**Background**

Fibre installers and repair crews need a square end on a single glass fibre before they splice it or fit a connector. With many tools this takes several hand actions in the right order, and a missed one wastes the fibre. We want a small mechanical optical fibre cleaver that works on a bench or a cabinet shelf.

**Goals**

- Once the fibre is loaded, one finger press does the whole cleave, with at most 15 N at the outer edge of the part pressed.
- End face within 1° of square.
- Cleave length, set by the splicers and connectors in use: 5 to 20 mm on 250 µm coating, 10 to 20 mm on 900 µm coating and drop cable.
- One blade lasts 50,000 cleaves.
- Glass off-cuts are kept in a closed place on the tool, emptied without tools.
- It stays shut in a tool bag.

**Constraints**

- Fibre: 125 µm glass to IEC 60793-2, coated to 250 or 900 µm, or in flat drop cable of 2 x 3 mm.
- Closed size at most 100 x 80 x 55 mm; mass at most 300 g.
- Any part worked by a finger stands 20 N at its outer edge, also against its end stop.
- -10 to 50 °C, dusty sites, no electrical supply.
- 3,000 a year, at a factory cost of at most 90 euros.
- We are a small instrument maker with CNC milling and turning, a press, and an assembly room. Regular suppliers do casting, plastics and rubber moulding, sheet metal, extrusion, springs, grinding, heat treatment, plating, painting, electronics and catalogue parts.

## Design

**What one press has to do**

A cleave is a fixed sequence: grip the glass on both sides, scratch it, then bend it at the scratch. One press has to run all three in order, whatever the finger does. So the finger should only close something and release stored energy. Springs set the grip, the blade's speed and the bend.

I lay the fibre left to right and move the blade front to back under it. A lid hinged at the rear carries what comes from above. The hinge sits 36.5 mm behind the fibre, and the lid reaches 59.7 mm forward of the hinge, so the finger has a good lever.

**Moving the blade squarely**

A blade on a swinging arm is cheap, but I want three grooves side by side, spread over 4.1 mm. Such an arm lies along the fibre, and even one of 80 mm, about all that fits in 100 mm of width, turns 4.1/80 rad, or 2.9°, between the outer grooves. At least one of them is then over 1.4° off square, which loses against 1°. A plain dovetail runs straight, but 0.02 mm of vertical play would eat 40% of the 0.05 mm scratch height I intend. I buy a size 7 miniature ball guide and screw a milled aluminium carriage to it.

For 50,000 cleaves I take a round carbide blade, 22 mm across, with 24 positions. Each must last 2,100 cleaves; I expect 2,500. The blade's top stands 0.05 above the lower pads. It sits on a 2 mm stainless bracket that tips about a dowel, so a set screw adjusts the height by 0.19 mm a turn.

The carriage travels 14 mm. Its drive spring gives about 1.0 N fired and 1.7 N cocked.

**Cocking without a second action**

A separate cocking slide would be one more thing to forget. Instead the lid springs open, and a lever on its hinge pushes the carriage forward. The lever is 19.4 mm long with a 2 mm nose radius. At 60° it has moved the carriage 19.4 sin 60° + 2 - 3.5 = 15.3 mm, enough for the latch at 14. A polyurethane buffer brakes from 14.6 mm, before the lid's heels land on the deck.

The torsion spring has 1 mm wire on an 8 mm mean diameter, with about 115 N·mm shut and 52 open. Near the latch the drive spring takes 1.7 N x 11.7 mm = 20 N·mm, but friction at the nose and the lid's weight add to that. I estimate a margin of 1.55 with the nose greased, and only 1.05 to 1.2 if it runs dry.

**Grip first, release last**

Pads fixed in the lid would pass the finger's force to the glass: 20 N at the tip becomes 20 x 59.7/36.5 = 33 N. I put them on a separate arm on the same shaft, with a spring between arm and lid. The spring gives about 17 N at 22.5 mm from the hinge, so the two pads share 17 x 22.5/36.5 = 10.5 N, about 5 N each. They land 4.3° before the lid is shut.

A latch pin in the carriage stands 1.2 mm up into a slot of the deck. A rod in the lid ends 0.5 mm below the deck's underside, 52.8 mm from the hinge, so it frees the pin in the last half degree. That leaves well over 3° between grip and release.

The brass anvil slides in a tower of the arm. A cam on the blade bracket holds its pad 0.6 mm above the lower pads. The cam runs out about 7 mm after the blade's top has passed the fibre line; then the anvil drops to 0.5 mm below the pads and bends the glass.

The returning blade must not touch the new end. The holder therefore carries the glass 0.25 above the pads, and the blade passes 0.2 under it. Pad thickness comes straight off that gap, so I cut the pads from strip ground to 1.5 ±0.035 with its bonding film on.

**Keeping it shut**

A hook would need its own release, so I use two 8 mm magnets, sunk 0.15 each so that they never strike. The springs push the lid open with about 535 N·mm: some 380 from the clamp, 37 from the anvil and 115 from the hinge. I estimate the magnets at 12.6 N on 53 mm, or 670 N·mm. That is a modest margin.

**Fibre and glass scrap**

The holder has two 90° vees and a 2.1 mm slot for cable on edge, all bringing the fibre to one height. A steel flap, held by magnets, nips the coating. The scale runs from 20 to 10 mm on the holder and from 8 to 5 on the left lower clamp.

The holder overhangs the body by 21 mm. With feet under the body alone, I estimate that the tool would tip at about 4 N on the holder's finger dish, and it could then fall off a cabinet shelf with its blade bare. So the base plate runs out below the holder in a tongue, with a seventh foot under the dish. Only the dish's outer corner still lies outside the line of the feet, by 1.1 mm. The tool's 2.4 N acts about 35 mm inside that line, so it should tip there only at 2.4 x 35/1.1, or some 75 N.

A driven off-cut collector would add rollers, a shaft and their drive. At 90 euros I leave it out: the user puts the off-cut by hand into a moulded bin, which lifts off two posts and is held by magnets. Splinters that fall through the deck land beside a sheet guard, away from the ball guide.

**Making it for the price**

The body is milled from 6061. A casting would still need its deck, cavity roof and bush seats machined, so it saves chips but few set-ups. The lid's crown, post and ears all fit one side profile, so I buy it as an extruded 6063 bar, saw it and mill the rest. Base plate, bracket, lever and guard are laser cut and then drilled or bent. The lever and latch pin are 420, hardened because they rub. Shaft, axle, spring guide and buffer post are turned from 303. Bin and cover are ABS, since thin boxes milled from solid would be mostly chips. One flat pad serves five places and one lower clamp serves both sides. Blade, guide, magnets, screws, dowels and feet are catalogue parts.

**Putting it together**

Bushes, buffer post, deck magnet and holder go on the body. The base plate gets guard, rail, carriage, bracket, blade and latch, with a fixture holding rail and carriage square. The body goes over this and is screwed from below; the drive spring and its guide enter from the front. Lower clamps, arm, lever, spring and lid follow. A slave pin holds the hinge stack until the shaft pushes it out. Bin and feet come last.

**Check against the brief**

- One press, 15 N: met by calculation. Without any help from the magnets, springs and latch need about 580 N·mm, or 10 N at the edge.
- 1° end face: to be tested.
- Cleave length: on 250 µm coating, 9 to 20 mm is met. At 8 mm the coating ends right at the left pad's edge, and at 5 to 7 mm it lies on the pad and lifts the glass, which takes up to 0.0625/2 = 0.03 of the 0.05 scratch: to be tested once the left pad has a relief for the coating, in line with a vee of its own so that bare glass doesn't sink into it; neither is in the model yet. On 900 µm, 10 to 20 mm is met. Drop cable has its marks, but at 10 mm the glass must come down 0.25 within 2 mm of the jacket, a strain of some 3 x 0.0625 x 0.25/2² = 1.2% against the usual 1% proof test: the slot must let the jacket's end down before this is tested.
- 50,000 cleaves: to be tested; 24 positions at 2,500 would give 60,000.
- Off-cuts: met, with the transfer by hand.
- Stays shut: to be tested, on an estimated margin of 1.25. But (670 - 535)/59.7 = 2.3 N under the lid's edge opens it, so it first needs stronger magnets or a catch.
- Size, 100 x 80 x 55 mm: met, 90.7 x 72.5 x 45.8 mm over holder, bin hinge and nameplate.
- Mass, 300 g: met on an estimate of 222 to 247 g.
- 20 N: to be tested. Against the back-stop, 20 x 59.7 = 1,194 N·mm acts on heels 3.3 mm behind the axis, about 360 N. Half of that, 2.7 mm outside each bush, bends the 3.96 mm shaft to about 95 MPa where the end screw's thread hollows it, which 303 stands (yield about 190). The flap and the bin cover must be tried at their stops as well, the cover with thicker cheeks: its two of 3.4 x 2.9 mm bend to 20 x 18.2/9.5 = 38 MPa, close to ABS's yield. Under the finger dish, 20 N on the tongue's foot, 16.7 mm out from the body, bends the 15.4 x 2.5 mm tongue to 334/16 = 21 MPa, which 5052-H32 stands (also about 190); the dish must be tried with 20 N before release. The lever's key may mark its aluminium slot if the carriage jams.
- -10 to 50 °C and dust: to be tested, mainly for grease and rubber. No electrical supply is needed.
- 90 euros at 3,000 a year: not costed; prices and our machining and assembly hours must be worked out before release. The extruded lid, laser-cut plates, shared pads and clamps, catalogue parts and hand-filled bin serve it.

Two more points stay open. The lever's nose must stay greased, so it needs a roller or a proven greasing interval. The blade's clearance under the cleaved end may shrink to about 0.11 mm as sizes scatter; the fibre's curl must still be set against that.

design.py (build123d, millimetres) builds the pieces and their assembly, and ends with product, the parts list, where each made piece names the folder of its shop programs. Its other words: bodies: what moves as one, the first standing still; joins: how the copies of a body hold; joints: a tree, each at 0 in the pose drawn; after: joints that move first; holds_by: the pair that keeps a setting, or hand, or load; flexible: thin and springy; stops: copies that meet at the end of a range; followers: pushed along until they touch; springs: their two ends; order: each copy with the way it comes from, and how far; show: about six seconds of the product at work; yearly: how many are made in a year; spec: the ratings, loads, sizes and flows of such a product; tolerances: datums, sizes and fits that matter, by piece. Part 1 of 2:

FILE: design.py
"""One-step optical fibre cleaver, with its lid shut and its blade carriage fired. The fibre lies along x, near y = 0."""
from math import acos, asin, atan2, cos, degrees, hypot, radians, sin, sqrt, tan

from build123d import *


# Levels above the bench
FOOT_H, BASE_T = 1.5, 2.5
FLOOR = FOOT_H + BASE_T
ROOF, DECK = 22.5, 25.5
PAD_W, PAD_L, PAD_T, PAD_R = 3, 8, 1.5, 0.5
CLAMP_T = 1.5
BED = DECK + CLAMP_T + PAD_T  # the glass lies on the lower pads
GLASS = 0.125  # IEC 60793-2
HOVER = 0.25  # unclamped, the glass stands so far over the pads: its cleaved end clears the returning blade
FIBRE_Z = BED + HOVER + GLASS / 2
TIGHT = 0.02  # holes for pressed dowels are reamed so much under size
SCREW_HOLE = 2.4  # for M2
PITCH = {2: 0.4, 2.5: 0.45, 3: 0.5, 5: 0.5}  # ISO 261, M5 fine

# Plan of body and bin, right half from the rear: x, y, corner radius
FRONT, REAR = -30, 42.5
WING_X = 32.9
PLAN = [(18.5, REAR, 1.5), (20, 21.7, 6), (WING_X, 10.2, 4), (WING_X, -10, 4), (21.1, -18.7, 6), (19.7, FRONT, 3.5)]
EDGE = 0.7
SIDE_X, BAY_FRONT, BAY_REAR = 14.5, -22, 24  # the bin's bay
CAVITY = [(-17, -23), (12, -23), (12, -12, 0), (26, -12), (26, BAY_REAR), (12, BAY_REAR, 0), (12, 40), (-17, 40),
          (-17, 14, 0), (-20, 12, 0), (-30.5, 12), (-30.5, -9), (-17, -9, 0)]  # open toward the bin
CAVITY_R = 5.2
BASE_TAP, BASE_SCREWS = 6.5, [(-21.5, -12.5), (-21, 15.3), (15.4, 28.5), (0, -26.3)]
FEET = [(side * x, y) for x, y in ((14, -25), (28.5, 0), (14, 37)) for side in (-1, 1)] + [(-49.6, -3.3)]  # the last stands under the finger dish
GUARD_AT, GUARD_T, GUARD_W, GUARD_L = (-4, -18), 0.5, 6.3, 44  # keeps splinters off the ball guide

# Hinge
HINGE_Y, HINGE_Z, OPEN = 36.5, 30.5, 60
SHAFT_D, SHAFT_PLAY, HEAD_D, HEAD_L = 4, 0.04, 8, 5.3
LUG_IN, LUG_R = 9.7, 5
BUSH_D, BUSH_L, FLANGE_D, FLANGE_T = 6, 5, 8, 0.6
EAR_IN, EAR_R = SIDE_X + FLANGE_T + 0.05, 4.7
COIL_X, COIL_R, COIL_WIRE, COIL_PITCH, LEG_L, LEG_ANGLE = -9.05, 4, 1, 1.05, 10.7, 6
COIL_WRAP, COIL_FREE = 6 * 360 + 180 - 2 * LEG_ANGLE, -OPEN - 50
DECK_SEAT_X, LEG_SEAT_Y, LEG_SEAT_L, LEG_SEAT_Z = -8, -7.8, 8, 5.6
SLEEVE_X, SLEEVE_D, SLEEVE_BORE, SLEEVE_L = BUSH_L - SIDE_X, 6.5, 4.3, 7.6  # the coil's arbor

# Lid, from the hinge axis
LID_W, WAIST_W, CROWN_W = 40.8, 31.4, 26
LID_REAR, LID_FRONT, LID_R = 6, -59.7, 4.5
LID_UNDER, LID_TOP, CROWN_Z = 5.3, 9, 15
CROWN_Y, CROWN_L, RAMP_L, RAMP_R = -25.5, 34, 8, 4
WAIST_L, TAPER_L = 26, 8.5
BEVEL = (LID_W - CROWN_W) / 2 - (CROWN_Z - LID_TOP)
PLATE_W, PLATE_L, PLATE_R, PLATE_T, PLATE_SUNK, RIM_W, RIM_H = 20, 28.5, 3, 0.8, 0.5, 0.7, 0.2
HOLLOW, HOLLOW_R, HOLLOW_Z = (-13.5, -44, 13.5, -12.5), 3.2, 12.8
POST_X, POST_Y, POST_L = (-15, 0), -16.5, 10
MAGNET_X, MAGNET_D, MAGNET_T, LID_MAGNET_T, MAGNET_SUNK = -5, 8, 2, 3, 0.15  # sunk, so that they never strike
LEVER_X, LEVER_T, LEVER_L, NOSE_R, KEY_H, KEY_L, KEY_PLAY = -1.5, 2, 19.4, 2, 1, 6, 0.1

# Clamps, arm and anvil
BLADE_X, PAD_SPAN = 5, 13
PAD_XS = (BLADE_X - PAD_SPAN / 2, BLADE_X + PAD_SPAN / 2)
CLAMP_W, CLAMP_L, CLAMP_HOLES, RIB_W, RIB_H = 4, 20.5, 16, 1.6, 0.7
ARM_W, ARM_HEAD, ARM_TOP, HUB_R, HEEL = 8.8, (17.6, -7, 10), 4.9, 4, 5.5
OVERTRAVEL = degrees(asin(LID_UNDER / hypot(HEEL, ARM_TOP)) - atan2(ARM_TOP, HEEL))
CLAMP_SPRING_Y, CLAMP_SEAT_Z, SEAT_H = 14, 2, 0.8
TOWER_TOP, TOWER_WALL = 10, 1.5  # the anvil's guide; the lid's ceiling keeps the anvil in it
ANVIL_X, ANVIL_Y, ANVIL_W, ANVIL_L, ANVIL_R = -0.8, 2, 6.4, 13, 2.1
ANVIL_LIP, ANVIL_HEAD_T, ANVIL_BORE = 1.2, 1, 8
ANVIL_PLAY, ANVIL_DIP, ANVIL_LIFT = 0.04, 0.5, 1.1
ANVIL_Z = BED - ANVIL_DIP + PAD_T
ANVIL_H = HINGE_Z + TOWER_TOP - ANVIL_Z
TAB_FRONT, TAB_REAR, TAB_H = 4, 7, 3
ANVIL_SPRING_X, ANVIL_SPRING_Y = -1.2, (TAB_FRONT + TAB_REAR) / 2  # over the tab, so that the cam doesn't cock the anvil

# Carriage, from the foot of its right face under the blade's axis
BLADE_D, BLADE_T, BLADE_BORE, BLADE_HUB, SCORE = 22, 3, 5, 15, 0.05
BRACKET_T, GUIDE_H = 2, 8
CAR = Vector(BLADE_X - BLADE_T / 2 - BRACKET_T, 9, FLOOR + GUIDE_H)
CAR_W, CAR_FRONT, CAR_REAR, CAR_H = 17.9, -16, 24, 9.5
AXLE_Z = BED + SCORE - BLADE_D / 2 - CAR.Z
STROKE = 14
COCKED = LEVER_L * sin(radians(OPEN)) + NOSE_R - (HINGE_Y - CAR.Y - CAR_REAR)
BLOCK_X, BLOCK_Y = -9.1, 5
BLOCK_TAP, BLOCK_HOLES = 2.5, [(BLOCK_X + x, BLOCK_Y + y) for x in (-6, 6) for y in (-4, 4)]  # size 7 guide: M2 x 2.5 on 12 x 8
BLOCK_GRIP, BRACKET_TAP, WINDOW, WINDOW_R = 3, 3.8, (-11, 1, -6.5, 21.5), 2.2
RAIL_Y, RAIL_L, RAIL_PITCH, RAIL_GRIP = 10.5, 55, 15, 2.5
RAIL_SCREWS = [(CAR.X + BLOCK_X, RAIL_Y + k * RAIL_PITCH) for k in (-1.5, 1.5)]
BRACKET_SCREWS = [(-13.2, 6.6), (13.2, 6)]  # y, z; with the carriage fired, both face the bin's bay
PIVOT, PIVOT_D, PIVOT_L = (BRACKET_SCREWS[0][0], 2.4), 2, 6
LEDGE_W, LEDGE_L, LEDGE_H, TAIL_Z, HEIGHT_SCREW = 4.5, 5.7, 3.5, 4.5, (1.6, 21)
CAM_FRONT, CAM_L, CAM_RAMP = TAB_REAR + 1.2 - CAR.Y, 13, 0.5
CAM_Z = ANVIL_Z - TAB_H + ANVIL_LIFT - CAR.Z
LATCH_X, LATCH_Y, LATCH_D, LATCH_L, CATCH_D, CATCH_H, LATCH_FLOOR = -13.6, -11, 4, 3.3, 2.5, 1.2, 1.5
LATCH_SPRING_L = ROOF - CATCH_H - LATCH_L - CAR.Z - LATCH_FLOOR
CATCH_X, CATCH_Y = CAR.X + LATCH_X, CAR.Y + LATCH_Y - STROKE
ROD_Y, ROD_D, ROD_L, ROD_PILOT, ROD_SPARE = CATCH_Y - 0.3, 2.5, 8, 2, 0.5
ROD_HOLE = ROOF - ROD_SPARE + ROD_L - DECK  # the rod is pressed home on the pilot's step
DRIVE_X, DRIVE_Z, DRIVE_BORE, DRIVE_DEPTH = -8.3, 5.5, 4.4, 14
PLUG_D, PLUG_L, GUIDE_PIN_D, GUIDE_PIN_L = 6.8, 7, 3, 13.5
RELIEF_Z, RELIEF_W, RELIEF_R, SLOT_W, SLOT_H = 1.1, 0.9, 2.1, 1.5, 0.8
DRIVE_L = CAR.Y + CAR_FRONT + DRIVE_DEPTH - FRONT - PLUG_L
STOP, STOP_HOLE = (-15.5, 8.9), 3.2  # this screw holds the buffer's post under the deck
BUFFER_D, BUFFER_BORE, BUFFER_L, BUFFER_POST_L, COLLAR_D, COLLAR_T = 9, 5, 3.7, 4.7, 7, 0.7
BUFFER_RUN = STROKE + 0.6  # from here the buffer brakes carriage and lid, before the lid's heels land

# Fibre holder
HOLDER_LEFT, HOLDER_RIGHT, HOLDER_W = -54, -4, 15.4
HOLDER_Z, HOLDER_TOP = DECK - 0.5, BED + HOVER + 0.1
VEES = [(-1, 0.9), (-2.5, 0.25)]  # y and diameter of the coating
CABLE_H, CHANNEL_Y, CHANNEL_W, CHANNEL_EDGE = 3, 1.6, 2.1, 0.45  # 2 x 3 drop cable on edge; a cord's hollow jacket is squeezed into the mouth
CHANNEL_Z = FIBRE_Z - CABLE_H / 2
KNUCKLE_R, KNUCKLES = 2, [(-39, -34.5), (-20.1, -15)]
PIN_Y, PIN_Z, PIN_D = HOLDER_W / 2 - KNUCKLE_R, HOLDER_TOP + KNUCKLE_R + 0.1, 2
FENCE, FENCE_H = (HOLDER_LEFT, 3.9, -42, HOLDER_W / 2), 0.4
DISH, DISH_H, POCKET_R = (-53, -6.8, -41, -3.4), 0.3, 0.8
GRIP, GRIP_PROUD = (-39.2, -4.1, -34.6, 0.4), 0.3
SMALL_MAGNET_D, SMALL_MAGNET_T, HOLDER_MAGNETS = 4, 3, [(-30.5, -5.2), (-18.5, -5.2)]
HOLDER_SCREWS, SCREW_NOTCH_W, SCREW_SEAT_Z = [(-24.5, -5.6), (-8.5, 5.6)], 4.2, HOLDER_TOP - 2.2
TICKS, TICK_H = [(BLADE_X - n, 1.5 if n % 5 else 2.8) for n in range(10, 21)], 0.12  # cleave length
CLAMP_TICKS = [BLADE_X - n - PAD_XS[0] for n in range(5, 9)]  # past the holder's end, which is 9, the scale goes on over the clamp's ribs
FLAP_LEFT, FLAP_RIGHT, FLAP_FRONT, FLAP_TOP, FLAP_BAND = -34.4, -13, -8.3, 2.3, 2.1
FLAP_LIP, FLAP_NOTCH, FLAP_ROOF = -3.3, (-20.3, 3), HOLDER_TOP + 2.4
FLAP_PAD_L, NIP, PAD_STEPS = 18, 0.12, [(-1.8, VEES[1][1]), (0, VEES[0][1]), (2.9, CABLE_H)]  # rear edge, and height of what it presses
LIFT_RIGHT, LIFT_FRONT, LIFT_STEPS, LIFT_EDGE = -26.3, -10.4, [(-3.6, 0.5), (-5.4, 1.1), (-6.8, 1.7)], 1.5
FLAP_BEVEL = 30  # of its rear edge, from upright: it lets the flap fall well past centre
BEVEL_FOOT = KNUCKLE_R * tan(radians(FLAP_BEVEL / 2))
FLAP_HEEL = KNUCKLE_R - (FLAP_BAND - BEVEL_FOOT) * tan(radians(FLAP_BEVEL))
FLAP_OPEN = degrees(atan2(FLAP_BAND, FLAP_HEEL) + asin((PIN_Z - HOLDER_TOP) / hypot(FLAP_HEEL, FLAP_BAND)))

# Bin
BIN_TOP, WALL, DRAFT, BIN_GAP = 21.9, 1.4, 1, 0.3
BIN_PIN_X, BIN_PIN_Y, LUG_HOLE, CHEEK_HOLE = 34.8, 0.5, 1.55, 1.7
BIN_LUG_R, BIN_LUG_W, BIN_LUG_H, CHEEK_R, CHEEK_W, BAR_Z = 1.6, 6.8, 5.5, 1.9, 14, 1.9
COVER_TAB = [(20, -15), (28, -9), (30.6, -11), (30.6, -14.8, 1.5), (21, -21.7, 1), (20, -21.7)]
BIN_POSTS, BIN_POST_D, BIN_POST_L, BOSS_D = [(22, -9.5), (22, 9.5)], 4, 6, 6.8  # the bin lifts off two steel posts
BIN_MAGNET_Z = FOOT_H + BIN_POST_L + 0.1
COVER_MAGNET, COVER_MAGNET_D, COVER_MAGNET_SUNK, CORE_D = (17.75, -18.7), 3, 0.4, 2.7  # a pair keeps the cover shut
COVER_OPEN = 135

DOWN = (Align.CENTER, Align.CENTER, Align.MAX)


def outline(corners, radius=0):
    """A face through (x, y) or (x, y, corner radius)."""
    with BuildSketch() as face:
        with BuildLine():
            Polyline([c[:2] for c in corners], close=True)
        make_face()
        for c in corners:
            if r := c[2] if len(c) > 2 else radius:
                fillet(face.vertices().sort_by_distance((*c[:2], 0))[0], r)
    return face.sketch if face.face().normal_at().Z > 0 else Sketch([-face.face()])


def rect(x0, y0, x1, y1, radius=0):
    return outline([(x0, y0), (x1, y0), (x1, y1), (x0, y1)], radius)


def discs(places, d):
    with BuildSketch() as face:
        with Locations(*places):
            Circle(d / 2)
    return face.sketch


def prism(face, start, end, mode=Mode.ADD, plane=Plane.XY, taper=0):
    """Extrudes a face in the part that is being built, from start to end along the plane's normal."""
    return extrude(plane.offset(start) * face, abs(end - start), plane.z_dir * (1 if end > start else -1), taper=taper, mode=mode)


def cut(face, start, end, plane=Plane.XY):
    prism(face, start, end, Mode.SUBTRACT, plane)


def tapped(places, d, start, end, plane=Plane.XY):
    """Blind threads, with the tap drill's hole three pitches deeper."""
    cut(discs(places, d), start, end, plane)
    cut(discs(places, d - PITCH[d]), start, end + 3 * PITCH[d] * (1 if end > start else -1), plane)


def turned(profile, bore=0):
    """A piece of revolution about z, from the (radius, z) points of its outside."""
    with BuildPart() as piece:
        with BuildSketch(Plane.XZ):
            add(outline([(bore / 2, profile[0][1]), *profile, (bore / 2, profile[-1][1])]))
        revolve(axis=Axis.Z)
    return piece.part


def both_sides(half):
    return half + [(-x, *rest) for x, *rest in reversed(half)]


def vees(top, axis=FIBRE_Z):
    """90 degree grooves that bring each coating's axis to one height, seen along x."""
    roots = [(y, axis - d / sqrt(2)) for y, d in VEES]
    return [[(y, z), (y + top - z, top), (y - top + z, top)] for y, z in roots]


def tick(x, top):
    """The vee of one mark of the scale, seen along y."""
    return outline([(x, top - TICK_H), (x + TICK_H, top), (x - TICK_H, top)])


def deck_slots():
    with BuildSketch() as face:
        add(rect(PAD_XS[0] + CLAMP_W / 2, -17.5, PAD_XS[1] - CLAMP_W / 2, 23.5, 3))  # blade and cam
        with Locations((LEVER_X + LEVER_T / 2, 28.5)):
            SlotOverall(23, 4, rotation=90)  # cocking lever
        with Locations((CATCH_X, CATCH_Y + CATCH_D / 2 - 2.3)):
            SlotOverall(4.6, 3.2, rotation=90)  # latch
    return face.sketch


def holder_recess():
    return rect(-WING_X - 4, -HOLDER_W / 2 - 0.05, HOLDER_RIGHT + 0.05, HOLDER_W / 2 + 0.05, 1.6)


def leg_seat(x, y, width):
    return Pos(x, y + LEG_SEAT_Y) * rect(-width / 2, -LEG_SEAT_L / 2, width / 2, LEG_SEAT_L / 2, width / 2 - 0.05)


DECK_LEG_SEAT = leg_seat(DECK_SEAT_X, HINGE_Y, 3.2)
CLAMP_SCREWS = [(x, y) for x in PAD_XS for y in (-CLAMP_HOLES / 2, CLAMP_HOLES / 2)]


def make_body():
    with BuildPart() as body:
        prism(outline(both_sides(PLAN)), FLOOR, DECK)
        chamfer(body.edges().group_by(Axis.Z)[-1], EDGE)
        with BuildSketch() as lug:
            add(rect(HINGE_Y - LUG_R, DECK, HINGE_Y + LUG_R, HINGE_Z))
            add(discs([(HINGE_Y, HINGE_Z)], 2 * LUG_R))
        for side in (-1, 1):
            prism(lug.sketch, side * LUG_IN, side * SIDE_X, plane=Plane.YZ)
        cut(discs([(HINGE_Y, HINGE_Z)], BUSH_D), -SIDE_X, SIDE_X, Plane.YZ)
        cut(rect(SIDE_X, BAY_FRONT, WING_X + 1, BAY_REAR), FLOOR, DECK)
        cut(outline(CAVITY, CAVITY_R), FLOOR, ROOF)
        cut(deck_slots(), ROOF, DECK)
        cut(holder_recess(), HOLDER_Z, DECK)
        cut(DECK_LEG_SEAT, HINGE_Z - LEG_SEAT_Z, DECK)
        cut(discs([(MAGNET_X, POST_Y)], MAGNET_D + 0.1), DECK - MAGNET_SUNK - MAGNET_T, DECK)
        cut(discs(CLAMP_SCREWS + HOLDER_SCREWS, 2), ROOF, DECK)
        cut(discs([STOP], STOP_HOLE), ROOF, DECK)
        tapped(BASE_SCREWS, 2.5, FLOOR, FLOOR + BASE_TAP)
        with Locations(Location((CAR.X + DRIVE_X, FRONT, CAR.Z + DRIVE_Z), (90, 0, 0))):
            Cylinder(2.5, PLUG_L + 1, align=DOWN, mode=Mode.SUBTRACT)
            Cone(2.5, 2.5 + RELIEF_Z, RELIEF_Z, align=DOWN, mode=Mode.SUBTRACT)
    return body.part


HEIGHT_HOLE = (CAR.X + HEIGHT_SCREW[0], CAR.Y + HEIGHT_SCREW[1])


def make_base_plate():
    with BuildPart() as plate:
        prism(outline(both_sides(PLAN)), 0, BASE_T)
        prism(rect(HOLDER_LEFT, -HOLDER_W / 2, 0, HOLDER_W / 2, 4), 0, BASE_T)  # a tongue below the holder, so that a finger on its dish can't tip the tool
        cut(discs(RAIL_SCREWS, 2), 0, BASE_T)
        cut(discs([HEIGHT_HOLE], 4), 0, BASE_T)
        cut(discs(BIN_POSTS, BIN_POST_D - TIGHT), 0, BASE_T)
        with Locations(*[Location((x, y, 0), (180, 0, 0)) for x, y in BASE_SCREWS]):
            CounterSinkHole(1.45, 2.8, counter_sink_angle=90)
    return plate.part


def make_guard():  # its foot lies against the rail, its wall stands under the blade bracket
    w, t = GUARD_W, GUARD_T
    with BuildPart() as guard:
        prism(outline([(0, 0), (w, 0, 2 * t), (w, w), (w - t, w), (w - t, t, t), (0, t)]), 0, -GUARD_L, plane=Plane.XZ)
    return guard.part


def lid_section():
    """Corners of the extruded bar, seen along x: top with its crown, post, and ear with the heel that stops on the deck."""
    crown, post, foot = CROWN_L / 2, POST_Y - HINGE_Y, DECK - HINGE_Z
    heel = (LID_REAR * sin(radians(OPEN)) + foot) / cos(radians(OPEN))
    flank = radians(90) + atan2(heel, LID_REAR) - acos(EAR_R / hypot(LID_REAR, heel))
    return [(LID_REAR, LID_TOP, 0.5), (CROWN_Y + crown + RAMP_L, LID_TOP, RAMP_R), (CROWN_Y + crown, CROWN_Z), (CROWN_Y - crown, CROWN_Z),
            (CROWN_Y - crown - RAMP_L, LID_TOP, RAMP_R), (LID_FRONT, LID_TOP), (LID_FRONT, LID_UNDER), (post - POST_L / 2, LID_UNDER, 0.5),
            (post - POST_L / 2, foot), (post + POST_L / 2, foot), (post + POST_L / 2, LID_UNDER, 0.5), (-EAR_R, LID_UNDER, 0.5),
            (-EAR_R, -EAR_R, EAR_R - 0.1), (EAR_R * tan(flank / 2), -EAR_R, EAR_R - 0.1), (LID_REAR, heel)]


def lid_plan():
    wide, waist, half = LID_W / 2, WAIST_W / 2, WAIST_L / 2
    return outline(both_sides([(wide, LID_REAR, 0), (wide, CROWN_Y + half + TAPER_L, 3), (waist, CROWN_Y + half, 5.5),
                               (waist, CROWN_Y - half, 5.5), (wide, CROWN_Y - half - TAPER_L, 3), (wide, LID_FRONT, LID_R)]))


def plate_face(play=0):
    return rect(-PLATE_W / 2 - play, -PLATE_L / 2 - play, PLATE_W / 2 + play, PLATE_L / 2 + play, PLATE_R + play)


def key_slot():
    return rect(LEVER_X - 0.1, -KEY_L - 1.2, LEVER_X + LEVER_T + 0.1, LID_REAR + 2, 0.9)


LID_LEG_X = COIL_X + COIL_PITCH * COIL_WRAP / 360
LID_LEG_SEAT = leg_seat(LID_LEG_X, 0, 1.7)
LID_SEATS = [((BLADE_X, CLAMP_SPRING_Y - HINGE_Y), 7.3), ((BLADE_X + ANVIL_SPRING_X, ANVIL_SPRING_Y - HINGE_Y), 3.8)]

def make_lid():
    with BuildPart() as bevels:  # one 45 degree plane down each side, carried round the front
        prism(rect(-LID_W / 2 - 1, LID_FRONT - 1, LID_W / 2 + 1, LID_REAR + 9, LID_R + 1), -9, LID_TOP)
        chamfer(bevels.edges().group_by(Axis.Z)[-1], BEVEL + 1)
        prism(outline(both_sides([(LID_W / 2 - BEVEL, LID_TOP), (CROWN_W / 2, CROWN_Z)])), -LID_REAR, -LID_FRONT - LID_R, plane=Plane.XZ)
    with BuildPart() as lid:
        prism(outline(lid_section()), -LID_W, LID_W, plane=Plane.YZ)
        prism(lid_plan(), -9, CROWN_Z, Mode.INTERSECT)
        add(bevels.part, mode=Mode.INTERSECT)
        cut(Pos(0, CROWN_Y) * plate_face(0.1), CROWN_Z - PLATE_SUNK, CROWN_Z)
        cut(rect(-EAR_IN, -EAR_R - 1, EAR_IN, LID_REAR), -9, LID_UNDER)
        for x0, x1 in ((-LID_W, POST_X[0]), (POST_X[1], LID_W)):
            cut(rect(x0, LID_FRONT, x1, HOLLOW[1]), -9, LID_UNDER)
        cut(rect(*HOLLOW, HOLLOW_R), LID_UNDER, HOLLOW_Z)
        for place, d in LID_SEATS:
            cut(discs([place], d), HOLLOW_Z, HOLLOW_Z + SEAT_H)
        cut(key_slot(), LID_UNDER, LID_UNDER + KEY_H)
        cut(LID_LEG_SEAT, LID_UNDER, LEG_SEAT_Z)
        cut(discs([(MAGNET_X, POST_Y - HINGE_Y)], MAGNET_D + 0.1), DECK - HINGE_Z, DECK - HINGE_Z + MAGNET_SUNK + LID_MAGNET_T)
        for d, depth in ((ROD_D - TIGHT, ROD_HOLE), (ROD_PILOT, ROD_HOLE + 0.6)):
            cut(discs([(CATCH_X, ROD_Y - HINGE_Y)], d), DECK - HINGE_Z, DECK - HINGE_Z + depth)
        cut(discs([(0, 0)], SHAFT_D), -LID_W, LID_W, Plane.YZ)
    return lid.part


def make_nameplate():
    with BuildPart() as plate:
        prism(plate_face(), 0, PLATE_T)
        cut(plate_face(-RIM_W), PLATE_T - RIM_H, PLATE_T)
    return plate.part


SHAFT_L = LID_W + 0.05

SHAFT_R, SHAFT_TAP = (SHAFT_D - SHAFT_PLAY) / 2, 6
SHAFT = [(HEAD_D / 2 - 0.3, -HEAD_L), (HEAD_D / 2, -HEAD_L + 0.3), (HEAD_D / 2, 0), (SHAFT_R, 0), (SHAFT_R, SHAFT_L - 0.3), (SHAFT_R - 0.3, SHAFT_L)]


def make_hinge_shaft():
    with BuildPart() as shaft:
        add(turned(SHAFT))
        tapped([(0, 0)], 2.5, SHAFT_L, SHAFT_L - SHAFT_TAP)
    return shaft.part


BUSH_R, BUSH_BORE = BUSH_D / 2 + 0.015, SHAFT_D + 0.03  # the bore closes by 0.02 as it is pressed in
BUSH = [(FLANGE_D / 2, -FLANGE_T), (FLANGE_D / 2, 0), (BUSH_R, 0), (BUSH_R, BUSH_L - 0.3), (BUSH_R - 0.3, BUSH_L)]


def make_bush():
    return turned(BUSH, bore=BUSH_BORE)


def make_spring_sleeve():
    return tube(SLEEVE_D, SLEEVE_BORE, SLEEVE_L)


def make_lid_spring():  # music wire, stress relieved
    with BuildPart() as spring:
        with BuildLine() as path:
            coil = Helix(COIL_PITCH, COIL_PITCH * COIL_WRAP / 360, COIL_R)
            leg = Line(coil @ 0 - (0, LEG_L, 0), coil @ 0)
            Line(coil @ 1, coil @ 1 + Vector(0, LEG_L, 0).rotate(Axis.Z, COIL_WRAP))
        with BuildSketch(Plane(leg @ 0, z_dir=leg % 0)):
            Circle(COIL_WIRE / 2)
        sweep(path=path.wire(), is_frenet=True)
    return spring.part


def lever_face():
    top = LID_UNDER + KEY_H - KEY_PLAY
    with BuildSketch() as face:
        add(outline([(-NOSE_R, -LEVER_L, 0), (NOSE_R, -LEVER_L, 0), (NOSE_R, -4.5, 2), (HEEL, 0, 2), (HEEL, top, 0.5),
                     (-KEY_L, top, 0.5), (-KEY_L, 0, 2), (-NOSE_R, -5, 2)]))
        add(discs([(0, -LEVER_L)], 2 * NOSE_R))
    return face.sketch


def make_cocking_lever():  # its nose and the carriage's rear face get a film of PTFE grease
    with BuildPart() as lever:
        prism(lever_face(), 0, LEVER_T)
        cut(discs([(0, 0)], SHAFT_D + 0.05), 0, LEVER_T)
    return lever.part


def anvil_face(play=0, lip=0):
    x, y = ANVIL_W / 2 - play, ANVIL_L / 2 - play + lip
    return rect(ANVIL_X - x, ANVIL_Y - y, ANVIL_X + x, ANVIL_Y + y, ANVIL_R - play)


def arm_plan():
    width, front, rear = ARM_HEAD
    return outline(both_sides([(ARM_W / 2, HEEL, 0), (ARM_W / 2, rear - HINGE_Y, 3.2), (width / 2, rear - HINGE_Y, 1), (width / 2, front - HINGE_Y, 2)]))


UPPER_SEAT = BED + PAD_T - HINGE_Z
PAD_SEAT, UPPER_RIBS = PAD_L / 2 + 0.05, PAD_L / 2 + RIB_W


def make_clamp_arm():
    with BuildPart() as arm:
        prism(arm_plan(), UPPER_SEAT - RIB_H, ARM_TOP)
        for y0, y1 in ((LID_FRONT, -UPPER_RIBS - HINGE_Y), (UPPER_RIBS - HINGE_Y, HEEL)):  # clear of the clamps' screws
            cut(rect(-10, y0, 10, y1), -HUB_R, 0)
        cut(rect(-10, -PAD_SEAT - HINGE_Y, 10, PAD_SEAT - HINGE_Y), -HUB_R, UPPER_SEAT)
        prism(discs([(0, 0)], 2 * HUB_R), -ARM_W / 2, ARM_W / 2, plane=Plane.YZ)
        cut(discs([(0, 0)], SHAFT_D), -ARM_W, ARM_W, Plane.YZ)
        prism(Pos(0, -HINGE_Y) * anvil_face(-TOWER_WALL), ARM_TOP, TOWER_TOP)
        cut(Pos(0, -HINGE_Y) * anvil_face(), -HUB_R, TOWER_TOP)
        cut(discs([(0, CLAMP_SPRING_Y - HINGE_Y)], LID_SEATS[0][1]), CLAMP_SEAT_Z, ARM_TOP)
    return arm.part


TAB = rect(CAR.X - BLADE_X, TAB_FRONT, CAR.X + BRACKET_T - BLADE_X, TAB_REAR, 0.6)  # rides on the cam


def make_anvil():  # guide and tab get a film of PTFE grease
    with BuildPart() as anvil:
        prism(anvil_face(ANVIL_PLAY), 0, ANVIL_H)
        prism(anvil_face(ANVIL_PLAY, ANVIL_LIP), ANVIL_H, ANVIL_H + ANVIL_HEAD_T)
        prism(TAB, 0, -TAB_H)
        cut(discs([(ANVIL_SPRING_X, ANVIL_SPRING_Y)], LID_SEATS[1][1]), ANVIL_H + ANVIL_HEAD_T - ANVIL_BORE, ANVIL_H + ANVIL_HEAD_T)
    return anvil.part


def clamp_face():
    return rect(-CLAMP_W / 2, -CLAMP_L / 2, CLAMP_W / 2, CLAMP_L / 2, 1)


def make_lower_clamp():
    with BuildPart() as clamp:
        prism(clamp_face(), 0, CLAMP_T)
        for side in (-1, 1):
            prism(rect(-CLAMP_W / 2, side * PAD_SEAT, CLAMP_W / 2, side * UPPER_RIBS), CLAMP_T, CLAMP_T + RIB_H)
        for x in CLAMP_TICKS:
            cut(tick(x, CLAMP_T + RIB_H), -UPPER_RIBS, UPPER_RIBS, Plane.XZ)
        cut(discs([(0, -CLAMP_HOLES / 2), (0, CLAMP_HOLES / 2)], 2.2), 0, CLAMP_T)
    return clamp.part


def make_pad():  # from strip that is bought ground to thickness, its bonding film included; no other glue goes under it
    with BuildPart() as pad:
        prism(rect(-PAD_W / 2, -PAD_L / 2, PAD_W / 2, PAD_L / 2, PAD_R), 0, PAD_T)
    return pad.part


def carriage_plan():
    return outline([(-CAR_W, CAR_FRONT, 4), (0, CAR_FRONT, 0.5), (0, CAR_REAR - LEDGE_L, 2.1), (LEDGE_W, CAR_REAR - LEDGE_L, 1),
                    (LEDGE_W, CAR_REAR, 1), (-CAR_W, CAR_REAR, 1)])


def stop_notch():
    x, y, r = STOP[0] - CAR.X, STOP[1] - CAR.Y, BUFFER_D / 2
    return rect(-CAR_W - 5, y - r, x + r + 0.4, y + r + BUFFER_RUN, r)


NOTCH_Z = ROOF - BUFFER_POST_L - 0.5 - CAR.Z  # passes under the buffer's post


def make_carriage():
    with BuildPart() as carriage:
        prism(carriage_plan(), 0, CAR_H)
        cut(rect(0, CAR_FRONT, LEDGE_W, CAR_REAR), LEDGE_H, CAR_H)
        cut(stop_notch(), NOTCH_Z, CAR_H)
        cut(rect(*WINDOW, WINDOW_R), 0, CAR_H)
        cut(discs(BLOCK_HOLES, 2.2), 0, CAR_H)
        cut(discs(BLOCK_HOLES, 4), BLOCK_GRIP, CAR_H)
        cut(discs([(LATCH_X, LATCH_Y)], LATCH_D), LATCH_FLOOR, CAR_H)
        cut(discs([HEIGHT_SCREW], 3), 0, LEDGE_H)
        cut(discs([(DRIVE_X, DRIVE_Z)], DRIVE_BORE), -CAR_FRONT, -CAR_FRONT - DRIVE_DEPTH, Plane.XZ)
        tapped(BRACKET_SCREWS, 2, 0, -BRACKET_TAP, Plane.YZ)
        cut(discs([PIVOT], PIVOT_D - TIGHT), 0, BRACKET_T - PIVOT_L - 0.5, Plane.YZ)
    return carriage.part


def bracket_face():
    step, cam_rear = CAR_REAR - LEDGE_L - 2.3, CAM_FRONT + CAM_L
    return outline([(CAR_FRONT, -1), (step, -1), (step, TAIL_Z, 0.3), (CAR_REAR, TAIL_Z), (CAR_REAR, TAIL_Z + 3.5), (step, CAR_H - 0.3),
                    (cam_rear, CAR_H - 0.3), (cam_rear, CAM_Z, 0.3), (CAM_FRONT + CAM_RAMP, CAM_Z, 0), (CAM_FRONT, CAM_Z - CAM_RAMP, 0),
                    (CAM_FRONT, CAR_H), (CAR_FRONT, CAR_H)], 1)


AXLE_HEAD, PIVOT_HOLE = 0.6, PIVOT_D + 0.03
LOCK_SLOT = Pos(*BRACKET_SCREWS[1]) * SlotOverall(3.4, 2.3, rotation=90)  # sets the blade 0.35 up or down


def make_blade_bracket():
    with BuildPart() as bracket:
        prism(bracket_face(), 0, BRACKET_T)
        cut(discs([PIVOT], PIVOT_HOLE), 0, BRACKET_T)
        cut(discs(BRACKET_SCREWS[:1], SCREW_HOLE), 0, BRACKET_T)
        cut(LOCK_SLOT, 0, BRACKET_T)
        with Locations(Location((0, AXLE_Z, 0), (180, 0, 0))):
            CounterSinkHole(BLADE_BORE / 2, BLADE_BORE / 2 + AXLE_HEAD + 0.3, counter_sink_angle=90)
    return bracket.part


AXLE_L = BRACKET_T + BLADE_T - 0.2
AXLE_R = BLADE_BORE / 2
AXLE = [(AXLE_R + AXLE_HEAD, 0.1), (AXLE_R + AXLE_HEAD, 0.3), (AXLE_R + 0.015, 0.285 + AXLE_HEAD), (AXLE_R + 0.015, BRACKET_T - 0.3),
        (AXLE_R - 0.01, BRACKET_T - 0.1), (AXLE_R - 0.01, AXLE_L - 0.3), (AXLE_R - 0.3, AXLE_L)]


def make_blade_axle():  # tapped M3
    return turned(AXLE, bore=3)


LATCH_R = LATCH_D / 2 - 0.025
LATCH = [(LATCH_R, 0), (LATCH_R, LATCH_L), (CATCH_D / 2, LATCH_L), (CATCH_D / 2, LATCH_L + CATCH_H - 0.1), (CATCH_D / 2 - 0.1, LATCH_L + CATCH_H)]


def make_latch_pin():
    return turned(LATCH)


GUIDE = [(PLUG_D / 2, 0), (PLUG_D / 2, 0.2), (2.5, RELIEF_Z), (2.5, PLUG_L - 0.3), (2.2, PLUG_L), (GUIDE_PIN_D / 2, PLUG_L),
         (GUIDE_PIN_D / 2, PLUG_L + GUIDE_PIN_L - 0.5), (GUIDE_PIN_D / 2 - 0.5, PLUG_L + GUIDE_PIN_L)]


def make_spring_guide():  # M5 plug with the drive spring's pin
    with BuildPart() as guide:
        add(turned(GUIDE))
        cut(discs([(0, 0)], PLUG_D) - discs([(0, 0)], 2 * RELIEF_R), RELIEF_Z, RELIEF_Z + RELIEF_W)
        cut(rect(-PLUG_D, -SLOT_W / 2, PLUG_D, SLOT_W / 2), 0, SLOT_H)
    return guide.part


def tube(outer, inner, length):
    return turned([(outer / 2, 0), (outer / 2, length)], bore=inner)


def make_buffer():
    return tube(BUFFER_D, BUFFER_BORE, BUFFER_L)


BUFFER_POST = [(COLLAR_D / 2, 0), (COLLAR_D / 2, COLLAR_T), (BUFFER_BORE / 2, COLLAR_T), (BUFFER_BORE / 2, BUFFER_POST_L - 0.2),
               (BUFFER_BORE / 2 - 0.2, BUFFER_POST_L)]


def make_buffer_post():  # tapped M3
    return turned(BUFFER_POST, bore=3)


# Coil springs: outer diameter, wire, active coils, free length, fitted length
DRIVE_SPRING = (4, 0.3, 30, 52, DRIVE_L)
CLAMP_SPRING = (7, 0.8, 9, 21.3, HOLLOW_Z + SEAT_H - CLAMP_SEAT_Z)
ANVIL_SPRING = (3.5, 0.3, 12, 17, HOLLOW_Z + SEAT_H - TOWER_TOP - ANVIL_HEAD_T + ANVIL_BORE)
LATCH_SPRING = (3.5, 0.25, 6, 7.5, LATCH_SPRING_L)


def coil_spring(outer, wire, coils, free, fitted):
    return tube(outer, outer - 2 * wire, fitted)


def make_drive_spring():
    return coil_spring(*DRIVE_SPRING)


def make_clamp_spring():
    return coil_spring(*CLAMP_SPRING)


def make_anvil_spring():
    return coil_spring(*ANVIL_SPRING)


def make_latch_spring():
    return coil_spring(*LATCH_SPRING)


def holder_plan():
    y = HOLDER_W / 2
    return outline([(HOLDER_LEFT, -y, 0.5), (HOLDER_RIGHT, -y, 1.8), (HOLDER_RIGHT, y, 1.8), (HOLDER_LEFT, y, 0.5)])


HEAD_ROOM_D, HEAD_ROOM_H = 6.4, 2.4  # over the stop screw's head


def grip_seat():
    return rect(*GRIP[:3], CHANNEL_Y, POCKET_R)


def screw_notches():
    with BuildSketch() as face:
        for x, y in HOLDER_SCREWS:
            add(SlotCenterPoint((x, 1.5 * y), (x, y), SCREW_NOTCH_W, mode=Mode.PRIVATE))
    return face.sketch


def make_holder():
    with BuildPart() as holder:
        prism(holder_plan(), HOLDER_Z, HOLDER_TOP)
        prism(rect(*FENCE) & holder_plan(), HOLDER_TOP, HOLDER_TOP + FENCE_H)
        with BuildSketch() as knuckle:
            add(rect(PIN_Y - KNUCKLE_R, HOLDER_TOP, PIN_Y + KNUCKLE_R, PIN_Z))
            add(discs([(PIN_Y, PIN_Z)], 2 * KNUCKLE_R))
        for x0, x1 in KNUCKLES:
            prism(knuckle.sketch, x0, x1, plane=Plane.YZ)
        cut(discs([(PIN_Y, PIN_Z)], PIN_D - TIGHT), KNUCKLES[0][0], KNUCKLES[1][1], Plane.YZ)
        wall = [(CHANNEL_W / 2, CHANNEL_Z), (CHANNEL_W / 2, HOLDER_TOP - CHANNEL_EDGE), (CHANNEL_W / 2 + CHANNEL_EDGE, HOLDER_TOP)]
        cut(Pos(CHANNEL_Y, 0) * outline(both_sides(wall)), HOLDER_LEFT, HOLDER_RIGHT, Plane.YZ)
        for vee in vees(HOLDER_TOP):
            cut(outline(vee), HOLDER_LEFT, HOLDER_RIGHT, Plane.YZ)
        for vee in vees(HOLDER_TOP, FIBRE_Z - HOVER):  # deeper past the flap, so that the clamps bend the fibre gently
            cut(outline(vee), FLAP_RIGHT, HOLDER_RIGHT, Plane.YZ)
            y, root = vee[0]
            with Locations((FLAP_RIGHT, y, HOLDER_TOP)):
                Cone(0, HOLDER_TOP - root, HOLDER_TOP - root, align=DOWN, mode=Mode.SUBTRACT)
        cut(rect(*DISH, POCKET_R), HOLDER_TOP - DISH_H, HOLDER_TOP)
        cut(grip_seat(), CHANNEL_Z, HOLDER_TOP)
        for x, length in TICKS:
            cut(tick(x, HOLDER_TOP), HOLDER_W / 2, HOLDER_W / 2 - length, Plane.XZ)
        cut(discs(HOLDER_MAGNETS, SMALL_MAGNET_D + 0.05), HOLDER_TOP - SMALL_MAGNET_T, HOLDER_TOP)
        cut(screw_notches(), SCREW_SEAT_Z, HOLDER_TOP)
        cut(discs(HOLDER_SCREWS, SCREW_HOLE), HOLDER_Z, HOLDER_TOP)
        cut(discs([STOP], HEAD_ROOM_D), HOLDER_Z, HOLDER_Z + HEAD_ROOM_H)
    return holder.part


def make_groove_pad():
    x0, y0, x1, y1 = GRIP
    with BuildPart() as pad:
        prism(rect(x0 + 0.05, y0 + 0.05, x1 - 0.05, y1, POCKET_R), CHANNEL_Z, HOLDER_TOP + GRIP_PROUD)
        for vee in vees(HOLDER_TOP + GRIP_PROUD):
            cut(outline(vee), x0, x1, Plane.YZ)
    return pad.part


def flap_plan():
    x, y = FLAP_NOTCH
    return outline([(FLAP_LEFT, LIFT_FRONT), (LIFT_RIGHT, LIFT_FRONT), (LIFT_RIGHT, FLAP_FRONT, 0.8), (FLAP_RIGHT, FLAP_FRONT, 0.5),
                    (FLAP_RIGHT, y, 0.5), (x, y, 0.8), (x, HOLDER_W / 2), (FLAP_LEFT, HOLDER_W / 2)])

def make_flap():
    top, rear, barrel = PIN_Z + FLAP_TOP, PIN_Y + KNUCKLE_R, PIN_Y - KNUCKLE_R
    with BuildPart() as flap:
        with BuildSketch() as section:
            add(outline([(LIFT_FRONT, PIN_Z), (FLAP_FRONT, PIN_Z), (FLAP_FRONT, HOLDER_TOP), (FLAP_LIP, HOLDER_TOP), (FLAP_LIP, FLAP_ROOF),
                         (barrel, FLAP_ROOF), (barrel, PIN_Z - KNUCKLE_R), (rear, PIN_Z - KNUCKLE_R, KNUCKLE_R), (rear, PIN_Z + BEVEL_FOOT),
                         (PIN_Y + FLAP_HEEL, PIN_Z + FLAP_BAND), (PIN_Y, PIN_Z + FLAP_BAND), (PIN_Y, top), (LIFT_FRONT, top)]))
        prism(section.sketch, FLAP_LEFT, FLAP_RIGHT, plane=Plane.YZ)
        for y, rise in LIFT_STEPS:  # the stepped finger tab
            prism(rect(FLAP_LEFT, LIFT_FRONT, LIFT_RIGHT, y), top, top + rise)
        chamfer(flap.edges().group_by(Axis.Z)[-1].sort_by(Axis.Y)[0], LIFT_EDGE)
        prism(flap_plan(), HOLDER_TOP, top + 3, Mode.INTERSECT)
        cut(discs([(PIN_Y, PIN_Z)], PIN_D + 0.05), FLAP_LEFT, FLAP_RIGHT, Plane.YZ)
    return flap.part


def make_flap_pad():  # a step for each groove
    middle = (FLAP_LEFT + FLAP_RIGHT) / 2
    with BuildPart() as pad:
        for rear, height in PAD_STEPS:
            prism(rect(middle - FLAP_PAD_L / 2, FLAP_LIP + 0.05, middle + FLAP_PAD_L / 2, rear), FLAP_ROOF, FIBRE_Z + height / 2 - NIP)
    return pad.part


def bin_plan(inset=0):
    x, rear, front = SIDE_X + BIN_GAP, BAY_REAR - BIN_GAP, BAY_FRONT + BIN_GAP
    with BuildSketch() as face:
        add(outline([(x, rear), (x, front), (20.7, front), (*PLAN[4][:2], 3), PLAN[3], PLAN[2], (*PLAN[1][:2], 3), (19.85, rear)], 0.8))
        if inset:
            offset(amount=-inset)
    return face.sketch


def bin_mouth():
    with BuildSketch() as face:
        add(bin_plan(WALL))
        add(discs([COVER_MAGNET], COVER_MAGNET_D + 2 * WALL), mode=Mode.SUBTRACT)
        fillet(face.vertices().sort_by_distance((*COVER_MAGNET, 0))[:2], 1)
    return face.sketch


MAGNET_SEAT, MAGNET_SEAT_H = discs([COVER_MAGNET], COVER_MAGNET_D + 0.1), COVER_MAGNET_SUNK + MAGNET_T


def cover_stop():
    """Seen along y: a ledge whose slope takes the flat of a cheek when the cover is open."""
    ends = [Vector(BIN_PIN_X, BIN_TOP) + Vector(CHEEK_R, z).rotate(Axis.Z, -COVER_OPEN) for z in (0, DECK - EDGE - BIN_TOP)]
    return [(WING_X - 1, ends[0].Y), *[(p.X, p.Y) for p in ends], (WING_X - 1, BIN_TOP - BIN_LUG_H)]

def make_bin(drilled=True):
    with BuildPart() as box:
        prism(bin_plan(), BIN_TOP, FLOOR, taper=DRAFT)
        prism(bin_mouth(), BIN_TOP, FLOOR + WALL, Mode.SUBTRACT, taper=DRAFT)
        fillet(box.faces().filter_by(Plane.XY).sort_by(Axis.Z)[1].edges(), 0.5)
        for place in BIN_POSTS:  # a socket for each post, with a magnet at its end
            prism(discs([place], BOSS_D), FLOOR + 1, BIN_MAGNET_Z + SMALL_MAGNET_T + WALL, taper=DRAFT)
            prism(discs([place], BIN_POST_D + 0.35), FLOOR, BIN_MAGNET_Z + SMALL_MAGNET_T, Mode.SUBTRACT, taper=DRAFT)
        cut(MAGNET_SEAT, BIN_TOP - MAGNET_SEAT_H, BIN_TOP)
        prism(discs([COVER_MAGNET], CORE_D), FLOOR, BIN_TOP - MAGNET_SEAT_H - WALL, Mode.SUBTRACT, taper=0.6)  # cored from below
        y0, y1 = BIN_PIN_Y - BIN_LUG_W / 2, BIN_PIN_Y + BIN_LUG_W / 2
        prism(discs([(BIN_PIN_X, BIN_TOP)], 2 * BIN_LUG_R), -y1, -y0, plane=Plane.XZ)
        gusset = [(WING_X - 1, BIN_TOP), (BIN_PIN_X, BIN_TOP), (BIN_PIN_X, BIN_TOP - BIN_LUG_R + 0.1), (WING_X - 1, BIN_TOP - BIN_LUG_H)]
        prism(outline(gusset), -y1, -y0, plane=Plane.XZ)
        for side in (-1, 1):
            prism(outline(cover_stop()), side * BIN_LUG_W / 2 - BIN_PIN_Y, side * CHEEK_W / 2 - BIN_PIN_Y, plane=Plane.XZ)
        if drilled:
            cut(discs([(BIN_PIN_X, BIN_TOP)], LUG_HOLE), -CHEEK_W, CHEEK_W, Plane.XZ)
    return box.part


def make_bin_cover(drilled=True):
    y0, y1, top = BIN_PIN_Y - CHEEK_W / 2, BIN_PIN_Y + CHEEK_W / 2, DECK - EDGE
    with BuildPart() as cover:
        prism(bin_plan(), BIN_TOP, DECK)
        chamfer(cover.edges().group_by(Axis.Z)[-1], EDGE)
        prism(outline(COVER_TAB), BIN_TOP, BIN_TOP + WALL)
        cut(bin_mouth(), BIN_TOP, DECK - WALL)
        cut(MAGNET_SEAT, BIN_TOP, BIN_TOP + MAGNET_SEAT_H)
        with BuildSketch() as cheek:
            add(rect(WING_X - 0.5, BIN_TOP, BIN_PIN_X + CHEEK_R, top))
            add(discs([(BIN_PIN_X, BIN_TOP)], 2 * BIN_LUG_R))
        prism(cheek.sketch, -y1, -y0, plane=Plane.XZ)
        y0, y1 = BIN_PIN_Y - BIN_LUG_W / 2 - 0.2, BIN_PIN_Y + BIN_LUG_W / 2 + 0.2
        cut(rect(WING_X, y0, BIN_PIN_X + CHEEK_R, y1), BIN_TOP - CHEEK_R, BIN_TOP + BAR_Z)
        cut(rect(WING_X, y0, BIN_PIN_X + 0.3, y1), BIN_TOP, DECK)
        if drilled:
            cut(discs([(BIN_PIN_X, BIN_TOP)], CHEEK_HOLE), -CHEEK_W, CHEEK_W, Plane.XZ)
    return cover.part


# Bought parts
def make_blade():
    r, t = BLADE_D / 2, BLADE_T / 2
    with BuildPart() as blade:
        add(turned([(BLADE_HUB / 2, -t), (r, 0), (BLADE_HUB / 2, t)], BLADE_BORE))
        with Locations((0, 0, t)), PolarLocations(6.3, 24):
            Box(1.4, 0.3, 0.2, mode=Mode.SUBTRACT)  # a mark for each position
    return blade.part


def make_guide_rail():  # size 7
    holes = [(0, k * RAIL_PITCH) for k in (-1.5, -0.5, 0.5, 1.5)]
    with BuildPart() as rail:
        prism(rect(-3.5, -RAIL_L / 2, 3.5, RAIL_L / 2), 0, 4.8)
        cut(discs([(-3.5, 3.3), (3.5, 3.3)], 1.4), -RAIL_L, RAIL_L, Plane.XZ)
        cut(discs(holes, 2.4), 0, 4.8)
        cut(discs(holes, 4.2), RAIL_GRIP, 4.8)
    return rail.part


def make_guide_block():  # size 7
    with BuildPart() as block:
        prism(rect(-8.5, -11.25, 8.5, 11.25), 1.5, GUIDE_H)
        cut(rect(-3.52, -12, 3.52, 12), 0, 4.82)
        prism(discs([(-3.5, 3.3), (3.5, 3.3)], 1.36), -11.25, 11.25, plane=Plane.XZ)
        cut(discs([(x - BLOCK_X, y - BLOCK_Y) for x, y in BLOCK_HOLES], 2), GUIDE_H - BLOCK_TAP, GUIDE_H)
    return block.part


def screw(d, length, head, key):
    """A screw from its head's profile, with a hexagon socket."""
    with BuildPart() as piece:
        add(turned([(d / 2 - 0.25, -length), (d / 2, -length + 0.25), *head]))
        with BuildSketch(Plane.XY.offset(head[-1][1])):
            RegularPolygon(key / 2, 6, major_radius=False)
        extrude(amount=-0.65 * key, mode=Mode.SUBTRACT)
    return piece.part


def make_end_screw():  # DIN 921 M2.5 x 5
    with BuildPart() as piece:
        add(turned([(1.25, -5), (1.25, 0), (3.5, 0), (3.5, 1.5), (3.2, 1.8)]))
        cut(rect(-4, -0.3, 4, 0.3), 1, 1.8)
    return piece.part


def make_cover_pin():  # ISO 8751, coiled from 0.08 strip; drawn at its free size, it grips the bin's lug and the cover turns on it
    return tube(1.62, 1.3, CHEEK_W)


def pin(d, length, end=0.2):
    return turned([(d / 2 - end, 0), (d / 2, end), (d / 2, length - end), (d / 2 - end, length)])


if __name__ == "__main__":
    clamp_screw, cap_screw = (screw(2, length, [(1, 0), (1.9, 0), (1.9, 1.8), (1.75, 2)], 1.5) for length in (4, 5))
    sunk_screw = screw(2.5, 8, [(1.25, -1.55), (2.8, 0)], 1.5)
    stop_screw, lock_screw = (screw(3, length, [(1.5, 0), (2.85, 0), (2.85, 0.25), (2.6, 0.7), (2, 1.25), (1.2, 1.65)], 2) for length in (6, 5))
    set_screw = screw(3, 5, [(1.5, 0)], 1.5)
    foot = turned([(3.35, -FOOT_H), (4, 0)])
    bush, clamp, pad, bin_post = make_bush(), make_lower_clamp(), make_pad(), pin(BIN_POST_D, BIN_POST_L, 0.4)
    small_magnet, cover_magnet = pin(SMALL_MAGNET_D, SMALL_MAGNET_T), pin(COVER_MAGNET_D, MAGNET_T)
    hinge, car = Pos(0, HINGE_Y, HINGE_Z), Pos(CAR)
    to_right, to_left, to_rear, flipped, side_on = Rot(0, 90, 0), Rot(0, -90, 0), Rot(-90, 0, 0), Rot(180, 0, 0), Plane.YZ.location
    axle = car * Pos(0, 0, AXLE_Z)
    drive = Pos(CAR.X + DRIVE_X, FRONT, CAR.Z + DRIVE_Z)
    coil = Plane((COIL_X, 0, 0), (0, sin(radians(LEG_ANGLE)), -cos(radians(LEG_ANGLE))), (1, 0, 0)).location
    assembly = Compound(children=[
        Pos() * make_body(),  # Body-1
        Pos(0, 0, FOOT_H) * make_base_plate(),  # Base plate-1
        *[Pos(x, y, FOOT_H) * foot for x, y in FEET],  # Foot
        *[Pos(x, y, FOOT_H) * flipped * sunk_screw for x, y in BASE_SCREWS],  # Base screw
        Pos(*GUARD_AT, FLOOR) * make_guard(),  # Guard-1
        hinge * Pos(-SIDE_X, 0, 0) * to_right * bush,  # Bush-1
        hinge * Pos(SIDE_X, 0, 0) * to_left * bush,  # Bush-2
        *[Pos(x, 0, DECK) * clamp for x in PAD_XS],  # Lower clamp
        *[Pos(x, y, DECK + CLAMP_T) * clamp_screw for x, y in CLAMP_SCREWS],  # Clamp screw
        *[Pos(x, y, FLOOR + RAIL_GRIP) * cap_screw for x, y in RAIL_SCREWS],  # Cap screw
        *[car * Pos(x, y, BLOCK_GRIP) * cap_screw for x, y in BLOCK_HOLES],  # Cap screw
        *[car * Pos(BRACKET_T, y, z) * to_right * cap_screw for y, z in BRACKET_SCREWS],  # Bracket screw
        car * Pos(BRACKET_T, *PIVOT) * to_left * pin(PIVOT_D, PIVOT_L),  # Pivot pin-1
        *[Pos(x, 0, z) * pad for z in (BED - PAD_T, BED) for x in PAD_XS],  # Pad
        Pos(BLADE_X, 0, ANVIL_Z - PAD_T) * pad,  # Pad-5
        Pos(*STOP, DECK) * stop_screw,  # Stop screw-1
        Pos(*STOP, ROOF - BUFFER_POST_L) * make_buffer_post(),  # Buffer post-1
        Pos(*STOP, ROOF - BUFFER_POST_L + COLLAR_T) * make_buffer(),  # Buffer-1
        Pos(MAGNET_X, POST_Y, DECK - MAGNET_SUNK - MAGNET_T) * pin(MAGNET_D, MAGNET_T),  # Deck magnet-1
        Pos(MAGNET_X, POST_Y, DECK + MAGNET_SUNK) * pin(MAGNET_D, LID_MAGNET_T),  # Lid magnet-1
        hinge * make_lid(),  # Lid-1
        hinge * Pos(0, CROWN_Y, CROWN_Z - PLATE_SUNK) * make_nameplate(),  # Nameplate-1
        hinge * Pos(-LID_W / 2, 0, 0) * to_right * make_hinge_shaft(),  # Hinge shaft-1
        hinge * Pos(SHAFT_L - LID_W / 2, 0, 0) * Rot(40, 0, 0) * to_right * make_end_screw(),  # End screw-1
        hinge * coil * make_lid_spring(),  # Lid spring-1
        hinge * Pos(SLEEVE_X, 0, 0) * to_right * make_spring_sleeve(),  # Spring sleeve-1
        hinge * Pos(LEVER_X, 0, 0) * side_on * make_cocking_lever(),  # Cocking lever-1
        Pos(CATCH_X, ROD_Y, ROOF - ROD_SPARE) * pin(ROD_D, ROD_L, 0.25),  # Release rod-1
        hinge * Pos(BLADE_X, 0, 0) * make_clamp_arm(),  # Clamp arm-1
        Pos(BLADE_X, CLAMP_SPRING_Y, HINGE_Z + CLAMP_SEAT_Z) * make_clamp_spring(),  # Clamp spring-1
        Pos(BLADE_X, 0, ANVIL_Z) * make_anvil(),  # Anvil-1
        Pos(BLADE_X + ANVIL_SPRING_X, ANVIL_SPRING_Y, ANVIL_Z + ANVIL_H + ANVIL_HEAD_T - ANVIL_BORE) * make_anvil_spring(),  # Anvil spring-1
        Pos(CAR.X + BLOCK_X, RAIL_Y, FLOOR) * make_guide_rail(),  # Guide rail-1
        car * Pos(BLOCK_X, BLOCK_Y, -GUIDE_H) * make_guide_block(),  # Guide block-1
        car * make_carriage(),  # Carriage-1
        car * side_on * make_blade_bracket(),  # Blade bracket-1
        car * Pos(*HEIGHT_SCREW, TAIL_Z - 5) * flipped * set_screw,  # Height screw-1
        axle * to_right * make_blade_axle(),  # Blade axle-1
        axle * Pos(BRACKET_T + BLADE_T / 2, 0, 0) * to_right * make_blade(),  # Blade-1
        axle * Pos(BRACKET_T + BLADE_T, 0, 0) * to_right * tube(7, 3.2, 0.5),  # Blade washer-1
        axle * Pos(BRACKET_T + BLADE_T + 0.5, 0, 0) * to_right * lock_screw,  # Lock screw-1
        car * Pos(LATCH_X, LATCH_Y, LATCH_FLOOR) * make_latch_spring(),  # Latch spring-1
        car * Pos(LATCH_X, LATCH_Y, LATCH_FLOOR + LATCH_SPRING_L) * make_latch_pin(),  # Latch pin-1
        drive * to_rear * make_spring_guide(),  # Spring guide-1
        drive * Pos(0, PLUG_L, 0) * to_rear * make_drive_spring(),  # Drive spring-1
        Pos() * make_holder(),  # Holder-1
        Pos() * make_groove_pad(),  # Groove pad-1
        *[Pos(x, y, HOLDER_TOP - SMALL_MAGNET_T) * small_magnet for x, y in HOLDER_MAGNETS],  # Holder magnet
        *[Pos(x, y, SCREW_SEAT_Z) * clamp_screw for x, y in HOLDER_SCREWS],  # Holder screw
        Pos() * make_flap(),  # Flap-1
        Pos() * make_flap_pad(),  # Flap pad-1
        Pos(KNUCKLES[0][0], PIN_Y, PIN_Z) * to_right * pin(PIN_D, 24),  # Flap pin-1
